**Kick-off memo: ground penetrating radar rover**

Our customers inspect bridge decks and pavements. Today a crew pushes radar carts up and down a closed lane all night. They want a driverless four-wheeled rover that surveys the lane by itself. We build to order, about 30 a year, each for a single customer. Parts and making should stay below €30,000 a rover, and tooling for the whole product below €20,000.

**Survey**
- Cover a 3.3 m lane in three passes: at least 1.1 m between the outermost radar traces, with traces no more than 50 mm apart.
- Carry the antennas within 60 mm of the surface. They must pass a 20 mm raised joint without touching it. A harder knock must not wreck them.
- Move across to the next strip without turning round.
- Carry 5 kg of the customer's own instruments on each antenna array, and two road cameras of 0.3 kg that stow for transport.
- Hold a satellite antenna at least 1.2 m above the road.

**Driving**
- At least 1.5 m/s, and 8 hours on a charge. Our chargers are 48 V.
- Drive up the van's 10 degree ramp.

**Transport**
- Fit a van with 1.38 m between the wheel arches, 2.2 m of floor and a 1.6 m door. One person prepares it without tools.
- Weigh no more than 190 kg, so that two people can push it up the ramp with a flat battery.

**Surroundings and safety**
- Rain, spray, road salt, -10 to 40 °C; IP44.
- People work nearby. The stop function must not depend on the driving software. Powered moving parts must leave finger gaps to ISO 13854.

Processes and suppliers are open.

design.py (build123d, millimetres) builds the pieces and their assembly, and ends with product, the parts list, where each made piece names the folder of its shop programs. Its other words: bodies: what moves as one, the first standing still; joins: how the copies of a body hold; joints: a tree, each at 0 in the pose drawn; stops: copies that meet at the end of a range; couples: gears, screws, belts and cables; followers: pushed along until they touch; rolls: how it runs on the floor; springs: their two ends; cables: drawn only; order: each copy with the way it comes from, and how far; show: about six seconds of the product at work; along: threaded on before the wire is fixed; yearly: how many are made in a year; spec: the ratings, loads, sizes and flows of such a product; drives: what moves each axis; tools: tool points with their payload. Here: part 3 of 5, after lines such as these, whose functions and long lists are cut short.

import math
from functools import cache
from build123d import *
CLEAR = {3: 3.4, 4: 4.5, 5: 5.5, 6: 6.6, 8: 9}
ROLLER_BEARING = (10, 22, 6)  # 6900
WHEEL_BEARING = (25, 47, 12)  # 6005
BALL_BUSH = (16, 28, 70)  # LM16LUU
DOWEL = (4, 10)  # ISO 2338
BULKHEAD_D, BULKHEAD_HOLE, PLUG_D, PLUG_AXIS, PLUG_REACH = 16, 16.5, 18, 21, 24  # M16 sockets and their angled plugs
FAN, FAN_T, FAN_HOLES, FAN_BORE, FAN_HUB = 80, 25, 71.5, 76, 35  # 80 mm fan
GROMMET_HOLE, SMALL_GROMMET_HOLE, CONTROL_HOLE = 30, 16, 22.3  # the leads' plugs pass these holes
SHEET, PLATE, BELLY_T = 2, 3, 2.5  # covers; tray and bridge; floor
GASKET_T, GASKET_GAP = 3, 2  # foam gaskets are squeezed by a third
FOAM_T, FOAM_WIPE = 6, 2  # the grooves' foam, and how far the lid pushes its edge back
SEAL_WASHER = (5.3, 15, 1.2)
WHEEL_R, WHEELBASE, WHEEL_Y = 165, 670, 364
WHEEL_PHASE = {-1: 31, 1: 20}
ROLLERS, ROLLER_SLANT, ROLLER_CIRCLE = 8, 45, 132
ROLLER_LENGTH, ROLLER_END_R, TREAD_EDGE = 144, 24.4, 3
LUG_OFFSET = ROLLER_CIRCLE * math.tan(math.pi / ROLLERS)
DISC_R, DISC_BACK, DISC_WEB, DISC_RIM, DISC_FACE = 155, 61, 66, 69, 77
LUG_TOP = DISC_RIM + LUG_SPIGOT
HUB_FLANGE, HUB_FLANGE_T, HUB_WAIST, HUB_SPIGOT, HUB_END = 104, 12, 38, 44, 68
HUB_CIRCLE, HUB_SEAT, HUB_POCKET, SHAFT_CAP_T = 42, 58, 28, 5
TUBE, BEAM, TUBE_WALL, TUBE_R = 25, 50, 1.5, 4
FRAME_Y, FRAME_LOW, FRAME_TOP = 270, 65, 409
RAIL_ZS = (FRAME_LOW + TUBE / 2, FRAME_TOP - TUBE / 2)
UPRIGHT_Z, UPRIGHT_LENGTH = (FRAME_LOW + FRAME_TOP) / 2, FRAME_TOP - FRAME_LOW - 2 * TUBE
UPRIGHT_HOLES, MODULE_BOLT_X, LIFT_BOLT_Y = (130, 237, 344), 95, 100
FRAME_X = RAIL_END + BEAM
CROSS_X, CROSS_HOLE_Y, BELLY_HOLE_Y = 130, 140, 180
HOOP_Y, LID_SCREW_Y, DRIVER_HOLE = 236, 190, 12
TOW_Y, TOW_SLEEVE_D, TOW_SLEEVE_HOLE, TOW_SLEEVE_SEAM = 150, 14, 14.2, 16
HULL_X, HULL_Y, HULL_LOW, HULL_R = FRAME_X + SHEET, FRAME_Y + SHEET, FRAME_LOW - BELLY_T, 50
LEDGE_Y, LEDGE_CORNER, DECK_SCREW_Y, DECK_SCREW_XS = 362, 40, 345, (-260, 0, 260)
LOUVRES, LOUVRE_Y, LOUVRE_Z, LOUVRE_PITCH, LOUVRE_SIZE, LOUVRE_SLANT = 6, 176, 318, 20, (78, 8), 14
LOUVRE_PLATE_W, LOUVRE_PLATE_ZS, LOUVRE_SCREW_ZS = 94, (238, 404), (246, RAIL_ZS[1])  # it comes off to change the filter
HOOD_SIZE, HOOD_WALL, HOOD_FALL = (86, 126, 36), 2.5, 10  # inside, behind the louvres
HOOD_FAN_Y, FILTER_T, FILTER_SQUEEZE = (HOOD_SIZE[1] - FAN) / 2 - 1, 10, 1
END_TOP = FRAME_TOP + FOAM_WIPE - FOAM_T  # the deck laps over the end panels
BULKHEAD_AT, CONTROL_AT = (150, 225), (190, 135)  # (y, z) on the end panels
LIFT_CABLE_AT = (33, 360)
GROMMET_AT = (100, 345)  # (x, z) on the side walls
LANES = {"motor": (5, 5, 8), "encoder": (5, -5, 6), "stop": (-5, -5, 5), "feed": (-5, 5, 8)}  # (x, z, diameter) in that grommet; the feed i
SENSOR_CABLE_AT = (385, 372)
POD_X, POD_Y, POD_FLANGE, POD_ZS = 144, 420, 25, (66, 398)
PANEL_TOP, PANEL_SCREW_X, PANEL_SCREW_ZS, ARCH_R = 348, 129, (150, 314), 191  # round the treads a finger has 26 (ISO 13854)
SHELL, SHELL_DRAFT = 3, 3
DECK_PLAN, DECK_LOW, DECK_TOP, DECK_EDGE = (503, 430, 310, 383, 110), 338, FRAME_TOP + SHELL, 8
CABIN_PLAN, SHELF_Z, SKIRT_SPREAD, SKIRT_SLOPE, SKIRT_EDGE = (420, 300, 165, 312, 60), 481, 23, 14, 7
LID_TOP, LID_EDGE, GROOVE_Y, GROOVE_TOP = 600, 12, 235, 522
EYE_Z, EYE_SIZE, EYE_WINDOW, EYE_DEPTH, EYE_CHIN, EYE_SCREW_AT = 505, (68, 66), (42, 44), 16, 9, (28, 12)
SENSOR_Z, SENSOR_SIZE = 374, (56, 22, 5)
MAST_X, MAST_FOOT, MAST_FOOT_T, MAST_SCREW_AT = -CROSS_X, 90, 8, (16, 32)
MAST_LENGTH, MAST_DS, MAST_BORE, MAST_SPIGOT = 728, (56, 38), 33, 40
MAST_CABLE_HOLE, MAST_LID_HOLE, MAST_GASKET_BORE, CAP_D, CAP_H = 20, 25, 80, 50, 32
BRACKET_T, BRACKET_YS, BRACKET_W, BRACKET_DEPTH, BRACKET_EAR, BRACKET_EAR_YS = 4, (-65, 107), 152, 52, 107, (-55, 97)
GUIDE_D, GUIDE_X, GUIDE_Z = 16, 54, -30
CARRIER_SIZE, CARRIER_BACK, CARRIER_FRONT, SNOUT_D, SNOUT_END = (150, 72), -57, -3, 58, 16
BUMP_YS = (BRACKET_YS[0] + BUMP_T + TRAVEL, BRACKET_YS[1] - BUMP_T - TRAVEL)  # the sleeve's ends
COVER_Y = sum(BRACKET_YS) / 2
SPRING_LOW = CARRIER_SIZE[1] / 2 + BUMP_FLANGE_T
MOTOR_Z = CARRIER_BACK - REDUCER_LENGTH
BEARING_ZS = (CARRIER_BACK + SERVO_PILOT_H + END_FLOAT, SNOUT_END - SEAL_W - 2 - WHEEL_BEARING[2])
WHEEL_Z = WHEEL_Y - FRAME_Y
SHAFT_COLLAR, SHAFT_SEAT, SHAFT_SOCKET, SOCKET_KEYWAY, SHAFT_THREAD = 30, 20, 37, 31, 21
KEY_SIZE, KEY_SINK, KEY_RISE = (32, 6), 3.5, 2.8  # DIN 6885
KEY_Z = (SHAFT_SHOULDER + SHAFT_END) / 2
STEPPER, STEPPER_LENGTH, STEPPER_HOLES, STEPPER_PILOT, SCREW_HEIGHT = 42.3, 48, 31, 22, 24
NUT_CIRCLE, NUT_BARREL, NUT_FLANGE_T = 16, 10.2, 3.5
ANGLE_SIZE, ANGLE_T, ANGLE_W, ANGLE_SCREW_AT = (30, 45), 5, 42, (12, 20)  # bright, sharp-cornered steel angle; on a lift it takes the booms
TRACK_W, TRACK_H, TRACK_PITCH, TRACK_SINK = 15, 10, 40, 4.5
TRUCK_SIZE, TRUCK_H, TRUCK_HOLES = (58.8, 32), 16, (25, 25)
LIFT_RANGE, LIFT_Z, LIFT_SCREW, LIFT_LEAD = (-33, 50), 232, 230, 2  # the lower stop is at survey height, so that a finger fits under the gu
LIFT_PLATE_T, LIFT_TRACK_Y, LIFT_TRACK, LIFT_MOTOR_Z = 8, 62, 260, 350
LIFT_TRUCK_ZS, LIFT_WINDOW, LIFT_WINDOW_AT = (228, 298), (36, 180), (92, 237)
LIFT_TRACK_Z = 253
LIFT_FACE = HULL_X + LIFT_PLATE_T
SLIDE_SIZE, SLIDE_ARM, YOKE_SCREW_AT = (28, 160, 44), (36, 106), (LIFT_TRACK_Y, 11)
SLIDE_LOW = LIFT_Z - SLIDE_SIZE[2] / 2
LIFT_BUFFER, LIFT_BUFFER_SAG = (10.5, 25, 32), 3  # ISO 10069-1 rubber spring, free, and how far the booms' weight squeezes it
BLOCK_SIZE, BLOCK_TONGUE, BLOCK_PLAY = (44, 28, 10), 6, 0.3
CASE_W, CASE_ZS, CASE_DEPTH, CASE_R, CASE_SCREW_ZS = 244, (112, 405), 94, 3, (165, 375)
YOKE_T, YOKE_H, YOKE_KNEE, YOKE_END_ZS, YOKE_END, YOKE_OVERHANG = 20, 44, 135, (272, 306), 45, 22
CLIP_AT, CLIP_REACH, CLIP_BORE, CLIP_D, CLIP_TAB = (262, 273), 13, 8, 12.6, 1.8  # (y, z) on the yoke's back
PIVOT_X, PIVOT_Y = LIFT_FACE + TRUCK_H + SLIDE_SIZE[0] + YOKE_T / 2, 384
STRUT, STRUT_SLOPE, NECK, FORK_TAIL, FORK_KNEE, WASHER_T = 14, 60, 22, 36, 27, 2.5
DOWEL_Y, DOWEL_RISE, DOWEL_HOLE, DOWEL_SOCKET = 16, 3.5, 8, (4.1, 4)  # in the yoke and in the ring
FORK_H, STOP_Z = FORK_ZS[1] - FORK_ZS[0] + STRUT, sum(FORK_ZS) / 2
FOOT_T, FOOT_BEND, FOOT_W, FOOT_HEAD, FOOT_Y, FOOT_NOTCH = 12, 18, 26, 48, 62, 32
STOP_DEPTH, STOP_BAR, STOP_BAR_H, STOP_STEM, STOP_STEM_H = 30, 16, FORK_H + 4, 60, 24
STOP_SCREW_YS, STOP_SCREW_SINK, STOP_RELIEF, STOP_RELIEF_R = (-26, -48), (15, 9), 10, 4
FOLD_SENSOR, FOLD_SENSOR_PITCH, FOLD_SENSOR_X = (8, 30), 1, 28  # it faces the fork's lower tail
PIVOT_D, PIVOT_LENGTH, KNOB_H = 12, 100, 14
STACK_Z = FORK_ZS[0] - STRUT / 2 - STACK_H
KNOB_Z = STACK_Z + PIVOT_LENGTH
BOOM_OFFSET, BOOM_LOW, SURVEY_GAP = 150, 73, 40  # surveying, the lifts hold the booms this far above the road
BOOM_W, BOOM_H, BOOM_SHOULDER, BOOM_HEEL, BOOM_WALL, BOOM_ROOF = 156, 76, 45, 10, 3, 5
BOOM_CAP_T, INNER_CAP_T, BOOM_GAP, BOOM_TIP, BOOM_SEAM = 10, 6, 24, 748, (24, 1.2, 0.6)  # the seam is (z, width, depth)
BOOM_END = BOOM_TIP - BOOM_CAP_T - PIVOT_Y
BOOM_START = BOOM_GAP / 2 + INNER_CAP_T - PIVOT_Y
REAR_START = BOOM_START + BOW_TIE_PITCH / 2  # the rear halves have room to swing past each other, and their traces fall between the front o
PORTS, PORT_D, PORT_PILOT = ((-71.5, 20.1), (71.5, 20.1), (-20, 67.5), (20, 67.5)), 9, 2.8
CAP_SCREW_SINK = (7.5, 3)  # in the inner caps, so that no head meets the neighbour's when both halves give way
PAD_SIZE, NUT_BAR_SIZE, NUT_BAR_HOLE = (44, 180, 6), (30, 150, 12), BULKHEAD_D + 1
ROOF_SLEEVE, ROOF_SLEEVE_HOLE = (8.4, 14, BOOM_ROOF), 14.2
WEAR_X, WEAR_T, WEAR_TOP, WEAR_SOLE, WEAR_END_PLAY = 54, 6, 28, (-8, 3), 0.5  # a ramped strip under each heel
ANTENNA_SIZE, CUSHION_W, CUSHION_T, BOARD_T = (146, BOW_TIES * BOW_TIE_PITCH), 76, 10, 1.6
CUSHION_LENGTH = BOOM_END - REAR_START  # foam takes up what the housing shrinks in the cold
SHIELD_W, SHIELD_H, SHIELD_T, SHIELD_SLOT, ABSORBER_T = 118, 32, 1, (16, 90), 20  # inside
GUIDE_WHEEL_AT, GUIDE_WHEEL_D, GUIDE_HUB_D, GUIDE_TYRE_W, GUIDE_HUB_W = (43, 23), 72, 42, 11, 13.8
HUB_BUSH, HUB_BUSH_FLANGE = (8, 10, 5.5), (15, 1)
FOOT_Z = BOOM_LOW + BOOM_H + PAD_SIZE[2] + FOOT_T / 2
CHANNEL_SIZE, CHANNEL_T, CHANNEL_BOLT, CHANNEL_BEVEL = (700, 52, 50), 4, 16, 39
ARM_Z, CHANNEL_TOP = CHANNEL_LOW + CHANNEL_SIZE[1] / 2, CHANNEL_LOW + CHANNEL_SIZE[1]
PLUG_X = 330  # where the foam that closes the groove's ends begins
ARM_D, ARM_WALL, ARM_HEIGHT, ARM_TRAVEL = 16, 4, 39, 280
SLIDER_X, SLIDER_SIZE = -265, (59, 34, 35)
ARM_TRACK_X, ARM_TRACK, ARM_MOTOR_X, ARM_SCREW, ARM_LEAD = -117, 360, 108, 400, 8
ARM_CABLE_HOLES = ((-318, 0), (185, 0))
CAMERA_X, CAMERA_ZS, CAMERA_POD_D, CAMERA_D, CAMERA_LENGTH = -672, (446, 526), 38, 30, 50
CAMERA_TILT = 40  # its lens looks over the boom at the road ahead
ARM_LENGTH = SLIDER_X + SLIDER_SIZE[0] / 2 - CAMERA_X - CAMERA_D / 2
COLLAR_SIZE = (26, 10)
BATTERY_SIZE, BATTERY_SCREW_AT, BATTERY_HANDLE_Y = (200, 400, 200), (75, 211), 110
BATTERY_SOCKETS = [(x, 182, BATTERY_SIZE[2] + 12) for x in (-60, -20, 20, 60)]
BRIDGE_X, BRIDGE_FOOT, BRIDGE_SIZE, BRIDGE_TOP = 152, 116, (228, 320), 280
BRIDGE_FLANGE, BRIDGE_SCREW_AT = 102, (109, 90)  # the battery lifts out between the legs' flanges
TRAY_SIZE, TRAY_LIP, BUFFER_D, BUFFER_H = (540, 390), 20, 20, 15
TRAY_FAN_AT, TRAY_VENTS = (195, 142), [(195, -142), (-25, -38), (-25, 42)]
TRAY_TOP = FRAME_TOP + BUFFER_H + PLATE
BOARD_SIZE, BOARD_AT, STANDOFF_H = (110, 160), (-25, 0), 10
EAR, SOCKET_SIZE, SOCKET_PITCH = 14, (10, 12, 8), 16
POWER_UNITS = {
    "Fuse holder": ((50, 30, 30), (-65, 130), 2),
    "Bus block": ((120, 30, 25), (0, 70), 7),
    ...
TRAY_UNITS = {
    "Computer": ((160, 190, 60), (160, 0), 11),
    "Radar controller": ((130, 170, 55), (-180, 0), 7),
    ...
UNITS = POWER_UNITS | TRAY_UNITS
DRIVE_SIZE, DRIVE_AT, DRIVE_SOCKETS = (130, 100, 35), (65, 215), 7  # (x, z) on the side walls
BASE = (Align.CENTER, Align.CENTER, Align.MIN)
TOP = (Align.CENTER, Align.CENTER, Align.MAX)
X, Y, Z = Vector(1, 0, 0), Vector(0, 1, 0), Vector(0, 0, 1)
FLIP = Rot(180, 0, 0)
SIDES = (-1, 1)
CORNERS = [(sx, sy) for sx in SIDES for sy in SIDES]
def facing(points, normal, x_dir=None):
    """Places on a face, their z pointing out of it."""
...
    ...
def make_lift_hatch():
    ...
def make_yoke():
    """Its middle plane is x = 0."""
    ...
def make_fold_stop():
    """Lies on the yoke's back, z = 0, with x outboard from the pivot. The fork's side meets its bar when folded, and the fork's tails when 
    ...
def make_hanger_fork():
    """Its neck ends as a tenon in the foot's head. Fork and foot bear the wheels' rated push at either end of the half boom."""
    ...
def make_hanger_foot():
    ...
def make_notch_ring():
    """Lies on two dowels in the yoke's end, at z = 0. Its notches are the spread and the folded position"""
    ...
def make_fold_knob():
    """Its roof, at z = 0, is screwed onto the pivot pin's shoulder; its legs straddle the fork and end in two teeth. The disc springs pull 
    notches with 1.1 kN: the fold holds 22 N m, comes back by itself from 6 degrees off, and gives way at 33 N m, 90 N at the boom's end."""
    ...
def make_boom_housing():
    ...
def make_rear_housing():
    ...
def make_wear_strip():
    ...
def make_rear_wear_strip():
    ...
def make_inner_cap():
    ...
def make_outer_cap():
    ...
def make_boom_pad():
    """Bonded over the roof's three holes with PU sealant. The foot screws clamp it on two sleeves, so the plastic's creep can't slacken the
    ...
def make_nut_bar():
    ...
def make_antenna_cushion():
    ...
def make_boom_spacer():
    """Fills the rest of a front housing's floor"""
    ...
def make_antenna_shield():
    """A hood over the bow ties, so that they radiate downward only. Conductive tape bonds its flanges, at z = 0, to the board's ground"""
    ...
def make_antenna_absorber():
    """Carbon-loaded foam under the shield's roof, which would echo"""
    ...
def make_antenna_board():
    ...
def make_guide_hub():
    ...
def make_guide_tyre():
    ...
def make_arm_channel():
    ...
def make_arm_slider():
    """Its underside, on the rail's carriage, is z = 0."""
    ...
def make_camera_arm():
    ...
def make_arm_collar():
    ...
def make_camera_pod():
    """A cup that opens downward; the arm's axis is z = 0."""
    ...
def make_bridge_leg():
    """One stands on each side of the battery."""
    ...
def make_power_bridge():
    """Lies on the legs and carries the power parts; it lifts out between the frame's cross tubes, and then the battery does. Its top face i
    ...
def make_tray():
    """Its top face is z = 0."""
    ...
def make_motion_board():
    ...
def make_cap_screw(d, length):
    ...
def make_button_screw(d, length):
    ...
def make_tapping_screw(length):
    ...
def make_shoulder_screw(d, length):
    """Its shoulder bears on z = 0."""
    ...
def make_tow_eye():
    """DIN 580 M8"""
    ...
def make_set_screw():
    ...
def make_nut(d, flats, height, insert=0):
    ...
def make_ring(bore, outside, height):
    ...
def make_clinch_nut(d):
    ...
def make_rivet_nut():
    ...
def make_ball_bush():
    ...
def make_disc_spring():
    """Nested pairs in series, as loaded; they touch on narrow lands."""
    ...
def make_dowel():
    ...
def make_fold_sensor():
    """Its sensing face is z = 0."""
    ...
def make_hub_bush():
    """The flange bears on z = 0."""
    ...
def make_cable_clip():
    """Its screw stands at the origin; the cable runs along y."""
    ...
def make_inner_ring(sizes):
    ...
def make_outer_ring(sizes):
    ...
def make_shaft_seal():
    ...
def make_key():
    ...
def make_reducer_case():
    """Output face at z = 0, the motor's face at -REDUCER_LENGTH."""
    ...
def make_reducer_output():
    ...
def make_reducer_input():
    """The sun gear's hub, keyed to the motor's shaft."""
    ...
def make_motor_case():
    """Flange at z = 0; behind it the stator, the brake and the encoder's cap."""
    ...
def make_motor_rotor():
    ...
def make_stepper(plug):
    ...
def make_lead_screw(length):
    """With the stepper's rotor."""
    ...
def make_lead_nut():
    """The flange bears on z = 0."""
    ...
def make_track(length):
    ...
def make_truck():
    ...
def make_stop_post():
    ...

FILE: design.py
def make_unit(size, count):
    """A boxed electric unit with an ear at each end and keyed sockets on top; large ones have cooling ribs."""
    length, width, height = size
    with BuildPart() as unit:
        with BuildSketch():
            RectangleRounded(length, width, 3)
        extrude(amount=height)
        Box(length + 2 * EAR, 0.6 * width, SHEET, align=BASE)
        drill([(x, y, SHEET) for x, y, _ in ears(size)], CLEAR[4], SHEET)
        if width > 150:
            with Locations(*[(s * x, 0, height) for s in SIDES for x in range(20, length // 2 - 4, 9)]):
                Box(5, width, 6, align=TOP, mode=Mode.SUBTRACT)
        with Locations(*sockets(size, count)):
            Box(*SOCKET_SIZE, align=TOP)
    return unit.part


def make_battery():
    """With a foot at each end and two sunk handles."""
    width, length, height = BATTERY_SIZE
    with BuildPart() as battery:
        Box(*BATTERY_SIZE, align=BASE)
        fillet(battery.edges().filter_by(Axis.Z), 8)
        Box(width - 20, 2 * BATTERY_SCREW_AT[1] + 18, PLATE, align=BASE)
        drill(four(*BATTERY_SCREW_AT, PLATE), CLEAR[6], PLATE)
        with Locations(*[(0, s * BATTERY_HANDLE_Y, height) for s in SIDES]):
            Box(110, 70, 35, align=TOP, mode=Mode.SUBTRACT)
            Box(110, 18, 10, align=TOP)
        with Locations(*BATTERY_SOCKETS):
            Box(24, 16, 12, align=TOP)
    return battery.part


def make_fan_frame():
    """It draws air in at z = 0."""
    with BuildPart() as frame:
        with BuildSketch(Plane.XY, Plane.XY.offset(FAN_T - 4)):
            RectangleRounded(FAN, FAN, 3.5)
        extrude(amount=4)
        Cylinder(FAN / 2 - 0.2, FAN_T, align=BASE)
        with Locations(*FAN_SCREWS):
            Cylinder(4, FAN_T, align=BASE)
        drill([(0, 0, FAN_T)], FAN_BORE, FAN_T)
        with Locations((0, 0, FAN_T)):
            Cylinder(FAN_HUB / 2, 3, align=TOP)
            Box(FAN - 2, 4, 3, align=TOP)
            Box(4, FAN - 2, 3, align=TOP)
        Cylinder(1.5, FAN_T, align=BASE)
        drill([(x, y, FAN_T) for x, y, _ in FAN_SCREWS], 4.3, FAN_T)
    return frame.part


def make_fan_rotor():
    height = FAN_T - 3.4
    with BuildPart() as rotor:
        with PolarLocations(FAN_BORE / 3, 7):
            with Locations(Pos(0, 0, height / 2) * Rot(40, 0, 0)):
                Box(FAN_BORE / 3 + 2, 22, 1)
        Cylinder(FAN_BORE / 2 - 1, height, align=BASE, mode=Mode.INTERSECT)
        with Locations((0, 0, 0.5)):
            Cylinder(FAN_HUB / 2, height - 0.5, align=BASE)
        drill([(0, 0, height)], 3.06, height)
    return rotor.part


def make_buffer():
    with BuildPart() as buffer:
        revolve(turned((0, -10), (5, -10), (5, 0), (BUFFER_D, 0), (BUFFER_D, BUFFER_H), (5, BUFFER_H), (5, BUFFER_H - 8), (0, BUFFER_H - 8)), Axis.Z)
    return buffer.part


def make_grommet(hole, bore, lip, wall):
    back = -wall - GROMMET_LIP_T
    with BuildPart() as grommet:
        revolve(turned((bore, GROMMET_LIP_T), (lip, GROMMET_LIP_T, 0.8), (lip, 0), (hole, 0), (hole, -wall), (lip, -wall), (lip, back, 0.8), (bore, back)), Axis.Z)
    return grommet.part


def make_bay_grommet():
    """Split, so that cables go in with their plugs on; its y points downward."""
    with BuildPart() as grommet:
        add(make_grommet(GROMMET_HOLE, 0, GROMMET_HOLE + 4, SHEET))
        for x, z, d in LANES.values():
            drill([(x, -z, GROMMET_LIP_T)], d, SHEET + 2 * GROMMET_LIP_T)
    return grommet.part


def make_bulkhead(length, angled=True):
    """A sealed socket whose flange bears on z = 0, with its plug on; an angled plug's cable leaves toward +x."""
    with BuildPart() as bulkhead:
        revolve(turned((0, -length), (BULKHEAD_D, -length, 0.8), (BULKHEAD_D, 0), (PLUG_D, 0), (PLUG_D, PLUG_AXIS + PLUG_D / 2, 2), (0, PLUG_AXIS + PLUG_D / 2)), Axis.Z)
        with BuildSketch():
            RegularPolygon(10, 6, major_radius=False)
        extrude(amount=3)
        if angled:
            with Locations(*facing([(0, 0, PLUG_AXIS)], X)):
                Cylinder(PLUG_D / 2 - 2, PLUG_REACH, align=BASE)
    return bulkhead.part


def make_control(collar, head, height):
    """The part of a 22 mm panel control that goes in from the front."""
    with BuildPart() as control:
        revolve(turned((0, -13), (22, -13), (22, 0), (collar, 0), (collar, 11), (18, 11), (18, height / 2), (head, height / 2), (head, height), (0, height)), Axis.Z)
        fillet(control.edges().group_by(Axis.Z)[-1], height / 5)
    return control.part


def make_contact_block():
    """Its collar screws on the control from behind the panel, whose back is z = 0."""
    with BuildPart() as block:
        Cylinder(14.5, 16, align=TOP)
        with Locations((0, 0, -16)):
            Box(30, 38, 29, align=TOP)
        drill([(0, 0, 0)], 22, 14)
    return block.part


def make_depth_camera():
    with BuildPart() as camera:
        with BuildSketch():
            RectangleRounded(EYE_WINDOW[0] + 4, EYE_WINDOW[1] + 4, 6)
        extrude(amount=EYE_DEPTH - 2)
        with Locations((0, SHELF_Z - EYE_Z + 1, 0)):
            Box(*EYE_SIZE, EYE_CHIN, align=(Align.CENTER, Align.MAX, Align.MIN), mode=Mode.SUBTRACT)
        drill([(0, 0, EYE_DEPTH - 2)], 18, 1)
    return camera.part


def make_road_camera():
    """Its ball head stands out below z = 0, and looks forward and down."""
    tilt, radius = math.radians(CAMERA_TILT), CAMERA_D / 2 - 1
    sight = Vector(-math.sin(tilt), 0, -math.cos(tilt))
    with BuildPart() as camera:
        Sphere(radius)
        revolve(turned((0, 0), (CAMERA_D - 0.1, 0), (CAMERA_D - 0.1, CAMERA_LENGTH, 2), (0, CAMERA_LENGTH)), Axis.Z)
        drill(facing([sight * radius], sight), 12, 3)
    return camera.part


def make_range_sensor():
    with BuildPart() as sensor:
        with BuildSketch():
            RectangleRounded(*SENSOR_SIZE[:2], 4)
        extrude(amount=SENSOR_SIZE[2])
        fillet(sensor.edges().group_by(Axis.Z)[-1], 2)
    return sensor.part


def make_mast_antenna():
    spigot = MAST_BORE - 0.1
    with BuildPart() as antenna:
        with BuildSketch(Plane.XZ):
            with BuildLine():
                Polyline((0, CAP_H), (0, -20), (spigot / 2, -20), (spigot / 2, 0), (MAST_DS[1] / 2, 0), (CAP_D / 2, 8), (CAP_D / 2, 12))
                EllipticalCenterArc((0, 12), CAP_D / 2, CAP_H - 12, start_angle=0, arc_size=90)
            make_face()
        revolve(axis=Axis.Z)
    return antenna.part


# ---------------------------------------------------------------- where everything stands
def within(frames, places=(Location(),)):
    return [frame * place for frame in frames for place in places]


def at(points):
    return [Pos(*p) for p in points]


def half_turn(side):
    return Rot(0, 0, 0 if side > 0 else 180)


def lug_places(hand):
    return [facing([(0, s * hand * LUG_OFFSET, s * LUG_TOP)], Z * s, Y * s * hand)[0] for s in SIDES]


MODULES = [facing([(sx * WHEELBASE / 2, sy * FRAME_Y, WHEEL_R)], Y * sy, X * -sy)[0] for sx, sy in CORNERS]
SHAFTS = [module * Rot(0, 0, WHEEL_PHASE[sx]) for module, (sx, _) in zip(MODULES, CORNERS)]
WHEELS = within(SHAFTS, [Pos(0, 0, WHEEL_Z)])
# Seen from above, the top rollers of the four wheels point at the robot's middle.
STATIONS = [(wheel * Rot(0, 0, (k + 0.5) * 360 / ROLLERS) * Pos(ROLLER_CIRCLE), sx * sy) for wheel, (sx, sy) in zip(WHEELS, CORNERS) for k in range(ROLLERS)]
ROLLER_PLACES = [station * Rot(-hand * ROLLER_SLANT, 0, 0) for station, hand in STATIONS]
LUGS = [station * lug for station, hand in STATIONS for lug in lug_places(hand)]
DISCS = within(WHEELS, [Rot(0, 0, 360 / ROLLERS) * FLIP, Location()])
ROLLER_BEARINGS = within(ROLLER_PLACES, within([FLIP, Location()], [Pos(0, 0, ROLLER_LENGTH / 2 - ROLLER_BEARING[2])]))
REDUCERS, MOTORS = within(MODULES, [Pos(0, 0, CARRIER_BACK)]), within(MODULES, [Pos(0, 0, MOTOR_Z)])
GUIDES = within(MODULES, facing([(s * GUIDE_X, 0, GUIDE_Z) for s in SIDES], Y))

ENDS = [half_turn(sx) for sx in SIDES]
WALLS = [Pos(0, sy * FRAME_Y) * half_turn(sy) for sy in SIDES]
POD_OUT = POD_Y - FRAME_Y
PANEL_HOLES = [(s * PANEL_SCREW_X, z) for s in SIDES for z in PANEL_SCREW_ZS]

LIFT_TRACKS, LIFT_TRUCKS = (within(ENDS, facing([(LIFT_FACE, s * LIFT_TRACK_Y, z) for s in SIDES for z in zs], X, Z)) for zs in ([LIFT_TRACK_Z], LIFT_TRUCK_ZS))
LIFT_STEPPERS = within(ENDS, facing([(LIFT_FACE + SCREW_HEIGHT, 0, LIFT_MOTOR_Z)], -Z, Y))
NUT_BLOCKS = within(ENDS, [Pos(LIFT_FACE + SCREW_HEIGHT, 0, SLIDE_LOW - BLOCK_SIZE[2])])
LIFT_NUTS = within(NUT_BLOCKS, [Rot(0, 0, 90)])
FOLD_STOPS = within(ENDS, [facing([(PIVOT_X - YOKE_T / 2, s * PIVOT_Y, STOP_Z)], -X, Y * s)[0] for s in SIDES])
CLIPS = within(ENDS, facing([(PIVOT_X - YOKE_T / 2, s * CLIP_AT[0], CLIP_AT[1]) for s in SIDES], -X, -Z))
HANGERS = within(ENDS, at([(PIVOT_X, s * PIVOT_Y) for s in SIDES]))
OUTBOARD = SIDES * 2  # which way each hanger's half boom reaches, in the hanger's own y
SENSOR_NUTS = [stop * FOLD_SENSOR_HOLES[s > 0] for stop, s in zip(FOLD_STOPS, OUTBOARD)]
BOOMS = [hanger * Pos(BOOM_OFFSET, 0, BOOM_LOW) * half_turn(s) for hanger, s in zip(HANGERS, OUTBOARD)]
BOOM_STARTS = [BOOM_START] * 2 + [REAR_START] * 2
INNER_CAPS = [boom * facing([(0, start, 0)], -Y, X)[0] for boom, start in zip(BOOMS, BOOM_STARTS)]
OUTER_CAPS = within(BOOMS, facing([(0, BOOM_END, 0)], Y, -X))
WEAR_STRIPS = [boom * Pos(s * WEAR_X, (start + BOOM_END) / 2) * half_turn(s) for boom, start in zip(BOOMS, BOOM_STARTS) for s in SIDES]
# All boards lie the same way round, so that a sending bow tie faces a receiving one across the middle.
ANTENNAS = [Pos((boom * Pos(0, start + CUSHION_LENGTH / 2, BOOM_WALL + CUSHION_T)).position) for boom, start in zip(BOOMS, BOOM_STARTS)]
BOOM_SOCKETS = within(HANGERS, [Pos(BOOM_OFFSET, 0, BOOM_LOW + BOOM_H + PAD_SIZE[2]) * Rot(0, 0, 180)])
GUIDE_WHEELS = within(OUTER_CAPS, at([(s * GUIDE_WHEEL_AT[0], GUIDE_WHEEL_AT[1], BOOM_CAP_T) for s in SIDES]))
GUIDE_HUBS = within(GUIDE_WHEELS, [Pos(0, 0, HUB_BUSH_FLANGE[1] + 0.1)])
CHANNELS = [facing([(0, sy * (HOOP_Y + CHANNEL_T), ARM_Z)], Y * sy, X)[0] for sy in SIDES]
ARM_STEPPERS = within(CHANNELS, facing([(ARM_MOTOR_X, 0, SCREW_HEIGHT)], -X, -Y))
ARM_NUTS = within(ARM_STEPPERS, [Pos(0, 0, ARM_MOTOR_X - SLIDER_X - SLIDER_SIZE[0] / 2)])
ARMS = within(CHANNELS, facing([(SLIDER_X + SLIDER_SIZE[0] / 2, 0, ARM_HEIGHT)], -X))
PODS = at([(CAMERA_X, sy * (HOOP_Y + CHANNEL_T + ARM_HEIGHT), ARM_Z) for sy in SIDES])
STEPPERS = LIFT_STEPPERS + ARM_STEPPERS
LIFT_PLUG, ARM_PLUG = facing([(0, STEPPER / 2 + 4, 5 - STEPPER_LENGTH)], Y, X)[0], facing([(0, 0, -STEPPER_LENGTH - 4)], -Z)[0]
*STOP_BUTTONS, RESET_BUTTON, RELEASE_SOCKET = LID_CONTROLS
ISOLATOR, CHARGE_SOCKET = facing([(HULL_X, y, z) for y, z in CONTROLS], X, Y)
HULL_SOCKETS = within(ENDS, facing([(HULL_X, s * BULKHEAD_AT[0], BULKHEAD_AT[1]) for s in SIDES], X, -Z))
MAST_SOCKET = Pos(MAST_X, 0, LID_TOP - SHELL)
HOODS = [end * facing([(FRAME_X, s * LOUVRE_Y, LOUVRE_Z)], -X, -Y)[0] for end in ENDS for s in SIDES]
FANS = within(HOODS[:2], [Pos(0, HOOD_FAN_Y, HOOD_SIZE[2] + HOOD_WALL)]) + [Pos(*TRAY_FAN_AT, TRAY_TOP)]
MAST_ZS = (LID_TOP + MAST_FOOT_T, LID_TOP + MAST_FOOT_T + MAST_LENGTH)
BOARD_Z = TRAY_TOP - PLATE + STANDOFF_H

PLACES = {
    "Rail": [Pos(0, sy * (FRAME_Y - TUBE / 2), z) * half_turn(sy) for z in RAIL_ZS for sy in SIDES],
    "End beam": [end * Pos(FRAME_X - BEAM / 2, 0, z) for z in RAIL_ZS for end in ENDS],
    "Cross tube": at([(sx * CROSS_X, 0, z) for z in RAIL_ZS for sx in SIDES]),
    "Upright": at([(sx * WHEELBASE / 2 + s * MODULE_BOLT_X, sy * (FRAME_Y - TUBE / 2), UPRIGHT_Z) for sy in SIDES for sx, s in CORNERS])
    + within(ENDS, [Pos(FRAME_X - TUBE / 2, s * LIFT_BOLT_Y, UPRIGHT_Z) * Rot(0, 0, 90) for s in SIDES]),
    "Hoop post": [Pos(sx * CROSS_X, sy * (HOOP_Y - TUBE / 2), FRAME_TOP) * half_turn(sy) for sx, sy in CORNERS],
    "Hoop beam": at([(sx * CROSS_X, 0, LID_TOP - SHELL - TUBE / 2) for sx in SIDES]),
    "Belly plate": [Pos(0, 0, HULL_LOW)],
    "Belly screw": facing([(x, y, HULL_LOW) for x, y, _ in BELLY_SCREWS], -Z),
    "Side wall": WALLS,
    "Wall screw": within(WALLS, facing([(x, SHEET, z) for x, z in WALL_SCREWS], Y)),
    "Pod wall": within(WALLS, [Pos(s * POD_X, SHEET, sum(POD_ZS) / 2) * Rot(0, 90 - 90 * s, 0) for s in SIDES]),
    "Sill": within(WALLS, [Pos(0, POD_OUT)]),
    "Side panel": within(WALLS, [Pos(0, POD_OUT)]),
    "Panel nut": within(WALLS, facing([(x, POD_OUT - SHEET, z) for x, z in PANEL_HOLES], -Y)),
    "Panel screw": within(WALLS, facing([(x, POD_OUT + SHEET, z) for x, z in PANEL_HOLES], Y)),
    "Grommet": within(WALLS, facing([(s * GROMMET_AT[0], SHEET, GROMMET_AT[1]) for s in SIDES], Y, X)),
    "Sensor grommet": within(WALLS, facing([(s * SENSOR_CABLE_AT[0], SHEET, SENSOR_CABLE_AT[1]) for s in SIDES], Y)),
    "Lift grommet": within(ENDS, facing([(HULL_X, *LIFT_CABLE_AT)], X)),
    "Front panel": [ENDS[0] * Pos(FRAME_X)],
    "Rear panel": [ENDS[1] * Pos(FRAME_X)],
    "Louvre plate": within(ENDS, [facing([(HULL_X + SHEET / 2, s * LOUVRE_Y, 0)], X * s, Y * s)[0] for s in SIDES]),
    "Louvre nut": within(ENDS, facing([(FRAME_X, y, z) for y, z in LOUVRE_NUTS], -X)),
    "Louvre screw": within(ENDS, facing([(HULL_X + SHEET, s * LOUVRE_Y, z) for s in SIDES for z in LOUVRE_SCREW_ZS], X)),
    "Filter mat": within(HOODS, [Pos(0, 0, -SHEET)]),
    "Vent hood": HOODS,
    "Fan frame": FANS,
    "Fan rotor": FANS,
    "Hood screw": within(FANS[:2], at([(x, y, FAN_T) for x, y, _ in FAN_SCREWS])),
    "Tow eye": within(ENDS, facing([(HULL_X, s * TOW_Y, RAIL_ZS[0]) for s in SIDES], X, Y)),
    "End screw": within(ENDS, facing([(HULL_X, y, z) for y, z in END_SCREWS[:2]], X)),
    "Corner seal": [Pos(sx * FRAME_X, sy * FRAME_Y, END_TOP) * Rot(0, 0, math.degrees(math.atan2(sy, sx)) - 45) for sx, sy in CORNERS],
    "End seal": within(ENDS, [Pos(FRAME_X + SHEET / 2, 0, END_TOP)]),
    "Deck shell": [Location()],
    "Deck nut": within(WALLS, facing([(x, DECK_SCREW_Y - FRAME_Y, FRAME_TOP - SHEET) for x in DECK_SCREW_XS], -Z)),
    "Deck washer": within(WALLS, at([(x, DECK_SCREW_Y - FRAME_Y, DECK_TOP) for x in DECK_SCREW_XS])),
    "Deck screw": within(WALLS, at([(x, DECK_SCREW_Y - FRAME_Y, DECK_TOP + SEAL_WASHER[2]) for x in DECK_SCREW_XS])),
    "Range sensor": [on_deck_corner(*corner) for corner in CORNERS],
    "Lid": [Location()],
    "Coaming": within(ENDS, [Pos(0, 0, SHELF_Z)]),
    "Lid gasket": within(ENDS, [Pos(0, 0, SHELF_Z)]),
    "Lid washer": at(four(CROSS_X, LID_SCREW_Y, LID_TOP)),
    "Lid screw": at(four(CROSS_X, LID_SCREW_Y, LID_TOP + SEAL_WASHER[2])),
    "Eye bezel": EYES,
    "Front camera": EYES[:1],
    "Rear camera": EYES[1:],
    "Eye screw": within(EYES, facing([(s * EYE_SCREW_AT[0], EYE_SCREW_AT[1], -SHELL) for s in SIDES], -Z)),
    "Mast socket": [MAST_SOCKET],
    "Mast socket nut": [MAST_SOCKET * Pos(0, 0, -TUBE) * FLIP],
    "Mast foot": [Pos(MAST_X, 0, LID_TOP)],
    "Mast gasket": [Pos(MAST_X, 0, LID_TOP + GASKET_GAP - GASKET_T)],
    "Mast washer": within([Pos(MAST_X)], at(four(*MAST_SCREW_AT, MAST_ZS[0]))),
    "Mast screw": within([Pos(MAST_X)], at(four(*MAST_SCREW_AT, MAST_ZS[0] + SEAL_WASHER[2]))),
    "Mast": [Pos(MAST_X, 0, MAST_ZS[0])],
    "Mast antenna": [Pos(MAST_X, 0, MAST_ZS[1])],
    # wheels
    "Wheel disc": DISCS,
    "Wheel hub": WHEELS,
    "Hub screw": within(DISCS, at(ring(HUB_CIRCLE, 4, DISC_WEB, start=180 / ROLLERS))),
    "Roller tread": ROLLER_PLACES,
    "Roller core": ROLLER_PLACES,
    "Roller axle": ROLLER_PLACES,
    "Roller inner ring": ROLLER_BEARINGS,
    "Roller outer ring": ROLLER_BEARINGS,
    "Roller lug": LUGS,
    "Lug screw": within(LUGS, [Pos(0, 0, DISC_FACE - LUG_TOP)]),
    "Shaft cap": within(WHEELS, [Pos(0, 0, HUB_SEAT - HUB_END)]),
    "Shaft screw": within(WHEELS, [Pos(0, 0, HUB_SEAT - HUB_END + SHAFT_CAP_T)]),
    # drive modules
    "Module bracket": MODULES,
    "Module cover": within(MODULES, [Pos(0, 0, BRACKET_T)]),
    "Module gasket": within(MODULES, [Pos(0, COVER_Y, BRACKET_T - GASKET_T)]),
    "Snout shutter": within(MODULES, [Pos(0, 0, BRACKET_T + SHEET)]),
    "Module bolt": within(MODULES, at([(x, y, z + SHEET) for x, y, z in MODULE_BOLTS])),
    "Guide shaft": within(GUIDES, [Pos(0, 0, BRACKET_YS[0])]),
    "Guide screw": within(GUIDES, [Pos(0, 0, BRACKET_YS[0] - BRACKET_T) * FLIP]),
    "Guide bush": within(GUIDES, [Pos(0, 0, BUMP_YS[0] + BALL_BUSH[2]) * FLIP, Pos(0, 0, BUMP_YS[1] - BALL_BUSH[2])]),
    "Bump sleeve": GUIDES,
    "Bump ring": within(GUIDES, at([(0, 0, BRACKET_YS[0]), (0, 0, BUMP_YS[1])])),
    "Spring": within(GUIDES, [Pos(0, 0, SPRING_LOW)]),
    "Carrier": MODULES,
    "Wheel inner ring": within(MODULES, at([(0, 0, z) for z in BEARING_ZS])),
    "Wheel outer ring": within(MODULES, at([(0, 0, z) for z in BEARING_ZS])),
    "Shaft seal": within(MODULES, [Pos(0, 0, SNOUT_END) * FLIP]),
    "Wheel shaft": SHAFTS,
    "Key": within(SHAFTS, facing([(SHAFT_SEAT / 2 - KEY_SINK, 0, KEY_Z)], X, Z)),
    "Reducer case": REDUCERS,
    "Reducer output": within(SHAFTS, [Pos(0, 0, CARRIER_BACK)]),
    "Reducer input": REDUCERS,
    "Reducer screw": within(MODULES, at([(x, y, CARRIER_FRONT - 5.5) for x, y, _ in SERVO_HOLES])),
    "Motor case": MOTORS,
    "Motor rotor": MOTORS,
    "Motor screw": within(MOTORS, facing([(x, y, -7) for x, y, _ in SERVO_HOLES], -Z)),
    # lifts
    "Lift plate": within(ENDS, [Pos(HULL_X)]),
    "Lift bolt": within(ENDS, facing([(LIFT_FACE, y, z) for y, z in LIFT_BOLTS], X)),
    "Lift rail": LIFT_TRACKS,
    "Lift carriage": LIFT_TRUCKS,
    "Lift rail screw": within(ENDS, facing([(LIFT_FACE + TRACK_H - TRACK_SINK, y, z) for y, z in LIFT_TRACK_SCREWS], X)),
    "Lift stop": within(ENDS, facing([(LIFT_FACE, y, z) for y, z in LIFT_POSTS], X, Z)),
    "Lift stepper": LIFT_STEPPERS,
    "Lift screw": LIFT_STEPPERS,
    "Lift nut": LIFT_NUTS,
    "Nut block": NUT_BLOCKS,
    "Lift buffer": within(NUT_BLOCKS, [Pos(0, 0, BLOCK_SIZE[2] - LIFT_BUFFER_SAG)]),
    "Lift slide": within(ENDS, [Pos(LIFT_FACE + TRUCK_H, 0, LIFT_Z)]),
    "Slide screw": within(ENDS, facing([(LIFT_FACE + TRUCK_H + 16.5, y, LIFT_Z + z) for y, z in SLIDE_SCREWS], X)),
    "Motor angle": STEPPERS,
    "Stepper screw": within(STEPPERS, at(four(STEPPER_HOLES / 2, STEPPER_HOLES / 2, ANGLE_T))),
    "Angle screw": within(STEPPERS, facing([(s * ANGLE_SCREW_AT[0], ANGLE_T - SCREW_HEIGHT, ANGLE_SCREW_AT[1]) for s in SIDES], Y)),
    "Nut screw": within(LIFT_NUTS + ARM_NUTS, facing([(s * NUT_CIRCLE / 2, 0, -NUT_FLANGE_T) for s in SIDES], -Z)),
    "Lift case": within(ENDS, [Pos(HULL_X)]),
    "Case screw": within(ENDS, [facing([(HULL_X + LIFT_PLATE_T / 2, s * CASE_W / 2, z)], Y * s)[0] for s in SIDES for z in CASE_SCREW_ZS]),
    "Lift hatch": within(ENDS, facing([(HULL_X + CASE_DEPTH, 0, HATCH_Z)], X, Y)),
    "Hatch nut": within(ENDS, facing([(HULL_X + CASE_DEPTH - SHEET, y, z) for y, z in HATCH_SCREWS], -X)),
    "Hatch screw": within(ENDS, facing([(HULL_X + CASE_DEPTH + SHEET, y, z) for y, z in HATCH_SCREWS], X)),
    "Yoke": within(ENDS, [Pos(PIVOT_X)]),
    "Yoke screw": within(ENDS, facing([(PIVOT_X + YOKE_T / 2, y, LIFT_Z + z) for y, z, _ in four(*YOKE_SCREW_AT)], X)),
    "Cable clip": CLIPS,
    "Clip screw": within(CLIPS, [Pos(0, 0, CLIP_TAB)]),
    "Fold stop": FOLD_STOPS,
    "Stop screw": within(FOLD_STOPS, at([(y, 0, STOP_DEPTH - STOP_SCREW_SINK[1]) for y in STOP_SCREW_YS])),
    "Fold sensor": within(SENSOR_NUTS, [Pos(0, 0, -STOP_BAR)]),
    "Sensor nut": SENSOR_NUTS,
    # hangers and booms
    "Hanger fork": HANGERS,
    "Hanger foot": HANGERS,
    "Friction washer": within(HANGERS, [Pos(0, 0, YOKE_END_ZS[0] - WASHER_T)]),
    "Notch ring": within(HANGERS, [Pos(0, 0, YOKE_END_ZS[1])]),
    "Ring dowel": within(HANGERS, at([(0, s * DOWEL_Y, YOKE_END_ZS[1] + DOWEL_RISE - DOWEL[1]) for s in SIDES])),
    "Pivot pin": within(HANGERS, [Pos(0, 0, KNOB_Z) * FLIP]),
    "Disc spring": within(HANGERS, [Pos(0, 0, STACK_Z)]),
    "Fold knob": within(HANGERS, [Pos(0, 0, KNOB_Z)]),
    "Foot screw": within(HANGERS, at([(BOOM_OFFSET, s * FOOT_Y, FOOT_Z + FOOT_T / 2) for s in SIDES])),
    "Boom housing": BOOMS[:2],
    "Rear housing": BOOMS[2:],
    "Wear strip": WEAR_STRIPS[:4],
    "Rear wear strip": WEAR_STRIPS[4:],
    "Roof sleeve": within(BOOMS, at([(0, s * FOOT_Y, BOOM_H - BOOM_ROOF) for s in SIDES])),
    "Boom pad": within(BOOMS, [Pos(0, 0, BOOM_H)]),
    "Nut bar": within(BOOMS, [Pos(0, 0, BOOM_H - BOOM_ROOF - NUT_BAR_SIZE[2])]),
    "Boom socket": BOOM_SOCKETS,
    "Antenna cushion": within(ANTENNAS, [Pos(0, 0, -CUSHION_T)]),
    "Boom spacer": within(BOOMS[:2], [Pos(0, BOOM_END - (REAR_START - BOOM_START) / 2, BOOM_WALL)]),
    "Antenna board": ANTENNAS,
    "Antenna shield": within(ANTENNAS, [Pos(0, 0, BOARD_T)]),
    "Antenna absorber": within(ANTENNAS, [Pos(0, 0, BOARD_T + SHIELD_H - ABSORBER_T)]),
    "Inner cap": INNER_CAPS,
    "Outer cap": OUTER_CAPS,
    "Cap screw": [cap * Pos(x, y, t) for pair in zip(INNER_CAPS, OUTER_CAPS) for cap, t in zip(pair, (INNER_CAP_T - CAP_SCREW_SINK[1], BOOM_CAP_T)) for x, y in PORTS],
    "Guide hub": GUIDE_HUBS,
    "Hub bush": within(GUIDE_HUBS, [FLIP, Pos(0, 0, GUIDE_HUB_W)]),
    "Guide tyre": within(GUIDE_HUBS, [Pos(0, 0, GUIDE_HUB_W - GUIDE_TYRE_W / 2)]),
    "Guide axle": GUIDE_WHEELS,
    # camera arms
    "Arm channel": CHANNELS,
    "Channel screw": within(CHANNELS, at(four(CROSS_X, CHANNEL_BOLT))),
    "Channel grommet": within(CHANNELS, at(ARM_CABLE_HOLES)),
    "Channel gasket": [Pos(0, sy * HOOP_Y, SHELF_Z) * half_turn(sy) for sy in SIDES],
    "Groove seal": [Pos(0, 0, CHANNEL_TOP) * half_turn(sy) for sy in SIDES],
    "Groove plug": [Pos(sx * PLUG_X, sy * (HOOP_Y - FOAM_T / 2), ARM_Z) * half_turn(sx) for sy in SIDES for sx in SIDES],
    "Arm rail": within(CHANNELS, [Pos(ARM_TRACK_X)]),
    "Arm carriage": within(CHANNELS, [Pos(SLIDER_X)]),
    "Arm rail screw": within(CHANNELS, at([(x, 0, TRACK_H - TRACK_SINK) for x in ARM_TRACK_SCREWS])),
    "Arm stop": within(CHANNELS, at(ARM_POSTS)),
    "Arm stepper": ARM_STEPPERS,
    "Arm screw": ARM_STEPPERS,
    "Arm nut": ARM_NUTS,
    "Arm slider": within(CHANNELS, [Pos(SLIDER_X, 0, TRUCK_H)]),
    "Slider screw": within(CHANNELS, at([(SLIDER_X + x, y, TRUCK_H + 16.5) for x, y, _ in four(TRUCK_HOLES[0] / 2, TRUCK_HOLES[1] / 2)])),
    "Camera arm": ARMS,
    "Arm collar": within(ARMS, [Pos(0, 0, ARM_LENGTH - 2 * COLLAR_SIZE[1] - 2)]),
    "Camera pod": PODS,
    "Road camera": within(PODS, [Pos(0, 0, CAMERA_ZS[0] - ARM_Z)]),
    "Set screw": within(PODS, facing([(CAMERA_POD_D / 2 - 0.05, 0, CAMERA_ZS[0] - ARM_Z + CAMERA_LENGTH / 2)], X)),
    # electrics
    "Battery": [Pos(0, 0, FRAME_LOW)],
    "Battery nut": facing(four(*BATTERY_SCREW_AT, HULL_LOW), -Z),
    "Battery screw": at(four(*BATTERY_SCREW_AT, FRAME_LOW + PLATE)),
    "Bridge leg": ENDS,
    "Leg nut": facing(four(*BRIDGE_SCREW_AT, BRIDGE_TOP - 2 * PLATE), -Z),
    "Leg screw": at(four(*BRIDGE_SCREW_AT, BRIDGE_TOP)),
    "Power bridge": [Pos(0, 0, BRIDGE_TOP)],
    "Bridge screw": at(four(CROSS_X, CROSS_HOLE_Y, FRAME_LOW + TUBE + PLATE)),
    "Bridge nut": facing(ears_of(POWER_UNITS, BRIDGE_TOP - PLATE), -Z),
    "Power screw": at(ears_of(POWER_UNITS, BRIDGE_TOP + SHEET)),
    **{name: [Pos(*place, BRIDGE_TOP)] for name, (_, place, _) in POWER_UNITS.items()},
    "Tray": [Pos(0, 0, TRAY_TOP)],
    "Buffer": at(four(CROSS_X, CROSS_HOLE_Y, FRAME_TOP)),
    "Tray screw": at(four(CROSS_X, CROSS_HOLE_Y, TRAY_TOP)),
    "Tray nut": facing(ears_of(TRAY_UNITS, TRAY_TOP - PLATE) + [(x, y, TRAY_TOP - PLATE) for x, y in TRAY_FAN_SCREWS], -Z),
    "Fan screw": at([(x, y, TRAY_TOP + FAN_T) for x, y in TRAY_FAN_SCREWS]),
    "Unit screw": at(ears_of(TRAY_UNITS, TRAY_TOP + SHEET)),
    **{name: [Pos(*place, TRAY_TOP)] for name, (_, place, _) in TRAY_UNITS.items()},
    "Standoff": at([(x, y, TRAY_TOP - PLATE) for x, y in BOARD_SCREWS]),
    "Motion board": [Pos(*BOARD_AT, BOARD_Z)],
    "Board screw": at([(x, y, BOARD_Z + BOARD_T) for x, y in BOARD_SCREWS]),
    "Servo drive": within(WALLS, facing([(s * DRIVE_AT[0], SHEET, DRIVE_AT[1]) for s in SIDES], Y, Z)),
    "Drive nut": within(WALLS, facing([(x, 0, z) for x, z in DRIVE_SCREWS], -Y)),
    "Drive screw": within(WALLS, facing([(x, 2 * SHEET, z) for x, z in DRIVE_SCREWS], Y)),
    "Stop button": STOP_BUTTONS,
    "Stop contacts": within(STOP_BUTTONS, [Pos(0, 0, -SHELL)]),
    "Isolator knob": [ISOLATOR],
    "Isolator contacts": [ISOLATOR * Pos(0, 0, -SHEET)],
    "Charge socket": [CHARGE_SOCKET],
    "Charge terminals": [CHARGE_SOCKET * Pos(0, 0, -SHEET)],
    "Reset button": [RESET_BUTTON],
    "Reset contacts": [RESET_BUTTON * Pos(0, 0, -SHELL)],
    "Release socket": [RELEASE_SOCKET],
    "Release terminals": [RELEASE_SOCKET * Pos(0, 0, -SHELL)],
    "Hull socket": HULL_SOCKETS,
    "Socket nut": within(HULL_SOCKETS, [Pos(0, 0, -SHEET) * FLIP]),
}
# The holes of each frame tube that take a rivet nut
NUT_HOLES = {"Rail": [RAIL_NUTS] * 4, "End beam": [END_NUTS + LOWER_NUTS] * 2 + [END_NUTS] * 2, "Cross tube": [UPPER_NUTS + LOWER_NUTS] * 2 + [UPPER_NUTS] * 2,
             "Hoop post": [POST_NUTS] * 4, "Hoop beam": [LID_NUTS + MAST_NUTS, LID_NUTS]}
RIVETS = [(f"{tube}-{k + 1}", PLACES[tube][k] * hole) for tube, each in NUT_HOLES.items() for k, holes in enumerate(each) for hole in holes]
PLACES["Rivet nut"] = [place for _, place in RIVETS]
PLACES["Frame sleeve"] = within(PLACES["Upright"][:8], SLEEVE_HOLES[:2]) + within(PLACES["Upright"][8:], SLEEVE_HOLES[::2])
PLACES["Tow sleeve"] = within(PLACES["End beam"][:2], TOW_HOLES)


def copies(name, part):
    return [place * part for place in PLACES[name]]


if __name__ == "__main__":
    assembly = Compound(children=[
        *copies("Rail", make_rail()),  # Rail
        *copies("End beam", make_end_beam()),  # End beam
        *copies("Cross tube", make_cross_tube()),  # Cross tube
        *copies("Upright", make_upright()),  # Upright
        *copies("Frame sleeve", make_frame_sleeve()),  # Frame sleeve
        *copies("Tow sleeve", make_tow_sleeve()),  # Tow sleeve
        *copies("Hoop post", make_hoop_post()),  # Hoop post
        *copies("Hoop beam", make_hoop_beam()),  # Hoop beam
        *copies("Rivet nut", make_rivet_nut()),  # Rivet nut
        *copies("Belly plate", make_belly_plate()),  # Belly plate
        *copies("Belly screw", make_button_screw(5, 16)),  # Belly screw
        *copies("Side wall", make_side_wall()),  # Side wall
        *copies("Wall screw", make_button_screw(5, 12)),  # Wall screw
        *copies("Pod wall", make_pod_wall()),  # Pod wall
        *copies("Sill", make_sill()),  # Sill
        *copies("Side panel", make_side_panel()),  # Side panel
        *copies("Panel nut", make_clinch_nut(4)),  # Panel nut
        *copies("Panel screw", make_button_screw(4, 8)),  # Panel screw
        *copies("Grommet", make_bay_grommet()),  # Grommet
        *copies("Sensor grommet", make_grommet(*GROMMETS["Sensor grommet"])),  # Sensor grommet
        *copies("Lift grommet", make_grommet(*GROMMETS["Lift grommet"])),  # Lift grommet
        *copies("Front panel", make_front_panel()),  # Front panel
        *copies("Rear panel", make_rear_panel()),  # Rear panel
        *copies("Louvre plate", make_louvre_plate()),  # Louvre plate
        *copies("Louvre nut", make_clinch_nut(5)),  # Louvre nut
        *copies("Louvre screw", make_button_screw(5, 16)),  # Louvre screw
        *copies("Filter mat", make_filter_mat()),  # Filter mat
        *copies("Vent hood", make_vent_hood()),  # Vent hood
        *copies("Fan frame", make_fan_frame()),  # Fan frame
        *copies("Fan rotor", make_fan_rotor()),  # Fan rotor
        *copies("Hood screw", make_tapping_screw(32)),  # Hood screw
        *copies("Tow eye", make_tow_eye()),  # Tow eye
        *copies("End screw", make_button_screw(5, 12)),  # End screw
        *copies("Corner seal", make_corner_seal()),  # Corner seal

        *copies("End seal", make_end_seal()),  # End seal
        *copies("Deck shell", make_deck_shell()),  # Deck shell
        *copies("Deck nut", make_clinch_nut(5)),  # Deck nut
        *copies("Deck washer", make_ring(*SEAL_WASHER)),  # Deck washer
        *copies("Deck screw", make_button_screw(5, 12)),  # Deck screw
        *copies("Range sensor", make_range_sensor()),  # Range sensor
        *copies("Lid", make_lid()),  # Lid
        *copies("Coaming", make_coaming()),  # Coaming
        *copies("Lid gasket", make_lid_gasket()),  # Lid gasket
        *copies("Lid washer", make_ring(*SEAL_WASHER)),  # Lid washer
        *copies("Lid screw", make_button_screw(5, 16)),  # Lid screw
        *copies("Eye bezel", make_eye_bezel()),  # Eye bezel
        *copies("Front camera", make_depth_camera()),  # Front camera
        *copies("Rear camera", make_depth_camera()),  # Rear camera
        *copies("Eye screw", make_tapping_screw(13)),  # Eye screw
        *copies("Mast socket", make_bulkhead(TUBE + 11, angled=False)),  # Mast socket
        *copies("Mast socket nut", make_nut(BULKHEAD_D, 24, 8)),  # Mast socket nut
        *copies("Mast foot", make_mast_foot()),  # Mast foot
        *copies("Mast gasket", make_mast_gasket()),  # Mast gasket
        *copies("Mast washer", make_ring(*SEAL_WASHER)),  # Mast washer
        *copies("Mast screw", make_cap_screw(5, 25)),  # Mast screw
        *copies("Mast", make_mast()),  # Mast
        *copies("Mast antenna", make_mast_antenna()),  # Mast antenna
        *copies("Wheel disc", make_wheel_disc()),  # Wheel disc
        *copies("Wheel hub", make_wheel_hub()),  # Wheel hub
        *copies("Hub screw", make_cap_screw(8, 20)),  # Hub screw
        *copies("Roller tread", make_roller_tread()),  # Roller tread
        *copies("Roller core", make_roller_core()),  # Roller core
        *copies("Roller axle", make_roller_axle()),  # Roller axle
        *copies("Roller inner ring", make_inner_ring(ROLLER_BEARING)),  # Roller inner ring
        *copies("Roller outer ring", make_outer_ring(ROLLER_BEARING)),  # Roller outer ring
        *copies("Roller lug", make_roller_lug()),  # Roller lug
        *copies("Lug screw", make_button_screw(6, 14)),  # Lug screw
        *copies("Shaft cap", make_shaft_cap()),  # Shaft cap
        *copies("Shaft screw", make_cap_screw(8, 25)),  # Shaft screw
        *copies("Module bracket", make_module_bracket()),  # Module bracket
        *copies("Module cover", make_module_cover()),  # Module cover
        *copies("Module gasket", make_module_gasket()),  # Module gasket
        *copies("Snout shutter", make_snout_shutter()),  # Snout shutter
        *copies("Module bolt", make_button_screw(6, 20)),  # Module bolt
        *copies("Guide shaft", make_guide_shaft()),  # Guide shaft
        *copies("Guide screw", make_button_screw(6, 16)),  # Guide screw
        *copies("Guide bush", make_ball_bush()),  # Guide bush
        *copies("Bump sleeve", make_bump_sleeve()),  # Bump sleeve
        *copies("Bump ring", make_bump_ring()),  # Bump ring
        *copies("Spring", make_spring()),  # Spring
        *copies("Carrier", make_carrier()),  # Carrier
        *copies("Wheel inner ring", make_inner_ring(WHEEL_BEARING)),  # Wheel inner ring
        *copies("Wheel outer ring", make_outer_ring(WHEEL_BEARING)),  # Wheel outer ring
        *copies("Shaft seal", make_shaft_seal()),  # Shaft seal
        *copies("Wheel shaft", make_wheel_shaft()),  # Wheel shaft
        *copies("Key", make_key()),  # Key
        *copies("Reducer case", make_reducer_case()),  # Reducer case
        *copies("Reducer output", make_reducer_output()),  # Reducer output
        *copies("Reducer input", make_reducer_input()),  # Reducer input
        *copies("Reducer screw", make_cap_screw(5, 60)),  # Reducer screw
        *copies("Motor case", make_motor_case()),  # Motor case
        *copies("Motor rotor", make_motor_rotor()),  # Motor rotor
        *copies("Motor screw", make_cap_screw(4, 16)),  # Motor screw
        *copies("Lift plate", make_lift_plate()),  # Lift plate
        *copies("Lift bolt", make_cap_screw(6, 25)),  # Lift bolt
        *copies("Lift rail", make_track(LIFT_TRACK)),  # Lift rail
        *copies("Lift carriage", make_truck()),  # Lift carriage
        *copies("Lift rail screw", make_cap_screw(3, 10)),  # Lift rail screw
        *copies("Lift stop", make_stop_post()),  # Lift stop
        *copies("Lift stepper", make_stepper(LIFT_PLUG)),  # Lift stepper
        *copies("Lift screw", make_lead_screw(LIFT_SCREW)),  # Lift screw
        *copies("Lift nut", make_lead_nut()),  # Lift nut
        *copies("Nut block", make_nut_block()),  # Nut block
        *copies("Lift buffer", make_ring(*LIFT_BUFFER)),  # Lift buffer
        *copies("Lift slide", make_lift_slide()),  # Lift slide
        *copies("Slide screw", make_cap_screw(3, 20)),  # Slide screw
        *copies("Motor angle", make_motor_angle()),  # Motor angle
        *copies("Stepper screw", make_cap_screw(3, 8)),  # Stepper screw
        *copies("Angle screw", make_button_screw(4, 10)),  # Angle screw
        *copies("Nut screw", make_cap_screw(3, 10)),  # Nut screw
        *copies("Lift case", make_lift_case()),  # Lift case
        *copies("Case screw", make_button_screw(4, 10)),  # Case screw
        *copies("Lift hatch", make_lift_hatch()),  # Lift hatch
        *copies("Hatch nut", make_clinch_nut(4)),  # Hatch nut
        *copies("Hatch screw", make_button_screw(4, 8)),  # Hatch screw
        *copies("Yoke", make_yoke()),  # Yoke
        *copies("Yoke screw", make_cap_screw(6, 35)),  # Yoke screw
        *copies("Cable clip", make_cable_clip()),  # Cable clip
        *copies("Clip screw", make_button_screw(5, 10)),  # Clip screw
        *copies("Fold stop", make_fold_stop()),  # Fold stop
        *copies("Stop screw", make_cap_screw(8, 35)),  # Stop screw
        *copies("Fold sensor", make_fold_sensor()),  # Fold sensor
        *copies("Sensor nut", make_nut(FOLD_SENSOR[0], 13, 4)),  # Sensor nut
        *copies("Hanger fork", make_hanger_fork()),  # Hanger fork
        *copies("Hanger foot", make_hanger_foot()),  # Hanger foot
        *copies("Friction washer", make_ring(13, 24, WASHER_T)),  # Friction washer
        *copies("Notch ring", make_notch_ring()),  # Notch ring
        *copies("Ring dowel", make_dowel()),  # Ring dowel
        *copies("Pivot pin", make_shoulder_screw(PIVOT_D, PIVOT_LENGTH)),  # Pivot pin
        *copies("Disc spring", make_disc_spring()),  # Disc spring
        *copies("Fold knob", make_fold_knob()),  # Fold knob
        *copies("Foot screw", make_button_screw(8, 35)),  # Foot screw
        *copies("Boom housing", make_boom_housing()),  # Boom housing
        *copies("Rear housing", make_rear_housing()),  # Rear housing
        *copies("Wear strip", make_wear_strip()),  # Wear strip
        *copies("Rear wear strip", make_rear_wear_strip()),  # Rear wear strip
        *copies("Roof sleeve", make_ring(*ROOF_SLEEVE)),  # Roof sleeve
        *copies("Boom pad", make_boom_pad()),  # Boom pad
        *copies("Nut bar", make_nut_bar()),  # Nut bar
        *copies("Boom socket", make_bulkhead(12)),  # Boom socket
        *copies("Antenna cushion", make_antenna_cushion()),  # Antenna cushion
        *copies("Boom spacer", make_boom_spacer()),  # Boom spacer
        *copies("Antenna board", make_antenna_board()),  # Antenna board
        *copies("Antenna shield", make_antenna_shield()),  # Antenna shield
        *copies("Antenna absorber", make_antenna_absorber()),  # Antenna absorber
        *copies("Inner cap", make_inner_cap()),  # Inner cap
        *copies("Outer cap", make_outer_cap()),  # Outer cap
        *copies("Cap screw", make_tapping_screw(25)),  # Cap screw
        *copies("Guide hub", make_guide_hub()),  # Guide hub
        *copies("Hub bush", make_hub_bush()),  # Hub bush
        *copies("Guide tyre", make_guide_tyre()),  # Guide tyre
        *copies("Guide axle", make_shoulder_screw(8, 16)),  # Guide axle
        *copies("Arm channel", make_arm_channel()),  # Arm channel
        *copies("Channel screw", make_button_screw(5, 16)),  # Channel screw
        *copies("Channel grommet", make_grommet(*GROMMETS["Channel grommet"])),  # Channel grommet
        *copies("Channel gasket", make_channel_gasket()),  # Channel gasket
        *copies("Groove seal", make_groove_seal()),  # Groove seal
        *copies("Groove plug", make_groove_plug()),  # Groove plug
        *copies("Arm rail", make_track(ARM_TRACK)),  # Arm rail
        *copies("Arm carriage", make_truck()),  # Arm carriage
        *copies("Arm rail screw", make_cap_screw(3, 10)),  # Arm rail screw
        *copies("Arm stop", make_stop_post()),  # Arm stop
        *copies("Arm stepper", make_stepper(ARM_PLUG)),  # Arm stepper
        *copies("Arm screw", make_lead_screw(ARM_SCREW)),  # Arm screw
        *copies("Arm nut", make_lead_nut()),  # Arm nut
        *copies("Arm slider", make_arm_slider()),  # Arm slider
        *copies("Slider screw", make_cap_screw(3, 20)),  # Slider screw
        *copies("Camera arm", make_camera_arm()),  # Camera arm
        *copies("Arm collar", make_arm_collar()),  # Arm collar
        *copies("Camera pod", make_camera_pod()),  # Camera pod
        *copies("Road camera", make_road_camera()),  # Road camera
        *copies("Set screw", make_set_screw()),  # Set screw
        *copies("Battery", make_battery()),  # Battery
        *copies("Battery nut", make_clinch_nut(6)),  # Battery nut
        *copies("Battery screw", make_button_screw(6, 12)),  # Battery screw
        *copies("Bridge leg", make_bridge_leg()),  # Bridge leg
        *copies("Leg nut", make_clinch_nut(4)),  # Leg nut
        *copies("Leg screw", make_button_screw(4, 10)),  # Leg screw
        *copies("Power bridge", make_power_bridge()),  # Power bridge
        *copies("Bridge screw", make_button_screw(5, 16)),  # Bridge screw
        *copies("Bridge nut", make_clinch_nut(4)),  # Bridge nut
        *copies("Power screw", make_button_screw(4, 8)),  # Power screw
        *copies("Fuse holder", make_unit(*UNITS["Fuse holder"][::2])),  # Fuse holder
        *copies("Bus block", make_unit(*UNITS["Bus block"][::2])),  # Bus block
        *copies("Contactor", make_unit(*UNITS["Contactor"][::2])),  # Contactor
        *copies("Precharge resistor", make_unit(*UNITS["Precharge resistor"][::2])),  # Precharge resistor
        *copies("Inertial unit", make_unit(*UNITS["Inertial unit"][::2])),  # Inertial unit
        *copies("Safety relay", make_unit(*UNITS["Safety relay"][::2])),  # Safety relay
        *copies("Aux converter", make_unit(*UNITS["Aux converter"][::2])),  # Aux converter
        *copies("Computer converter", make_unit(*UNITS["Computer converter"][::2])),  # Computer converter
        *copies("Radar converter", make_unit(*UNITS["Radar converter"][::2])),  # Radar converter
        *copies("Tray", make_tray()),  # Tray
        *copies("Buffer", make_buffer()),  # Buffer
        *copies("Tray screw", make_button_screw(5, 10)),  # Tray screw
        *copies("Tray nut", make_clinch_nut(4)),  # Tray nut
        *copies("Fan screw", make_cap_screw(4, 30)),  # Fan screw
        *copies("Unit screw", make_button_screw(4, 8)),  # Unit screw
        *copies("Computer", make_unit(*UNITS["Computer"][::2])),  # Computer
        *copies("Radar controller", make_unit(*UNITS["Radar controller"][::2])),  # Radar controller
        *copies("Satellite receiver", make_unit(*UNITS["Satellite receiver"][::2])),  # Satellite receiver
        *copies("Router", make_unit(*UNITS["Router"][::2])),  # Router
        *copies("Safety controller", make_unit(*UNITS["Safety controller"][::2])),  # Safety controller
        *copies("Radio stop", make_unit(*UNITS["Radio stop"][::2])),  # Radio stop
        *copies("Standoff", make_ring(3, 4.2, STANDOFF_H)),  # Standoff
        *copies("Motion board", make_motion_board()),  # Motion board
        *copies("Board screw", make_cap_screw(3, 8)),  # Board screw
        *copies("Servo drive", make_unit(DRIVE_SIZE, DRIVE_SOCKETS)),  # Servo drive
        *copies("Drive nut", make_clinch_nut(4)),  # Drive nut
        *copies("Drive screw", make_button_screw(4, 8)),  # Drive screw
        *copies("Stop button", make_control(29.5, 40, 39)),  # Stop button
        *copies("Stop contacts", make_contact_block()),  # Stop contacts
        *copies("Isolator knob", make_control(34, 30, 30)),  # Isolator knob
        *copies("Isolator contacts", make_contact_block()),  # Isolator contacts
        *copies("Charge socket", make_control(30, 26, 24)),  # Charge socket
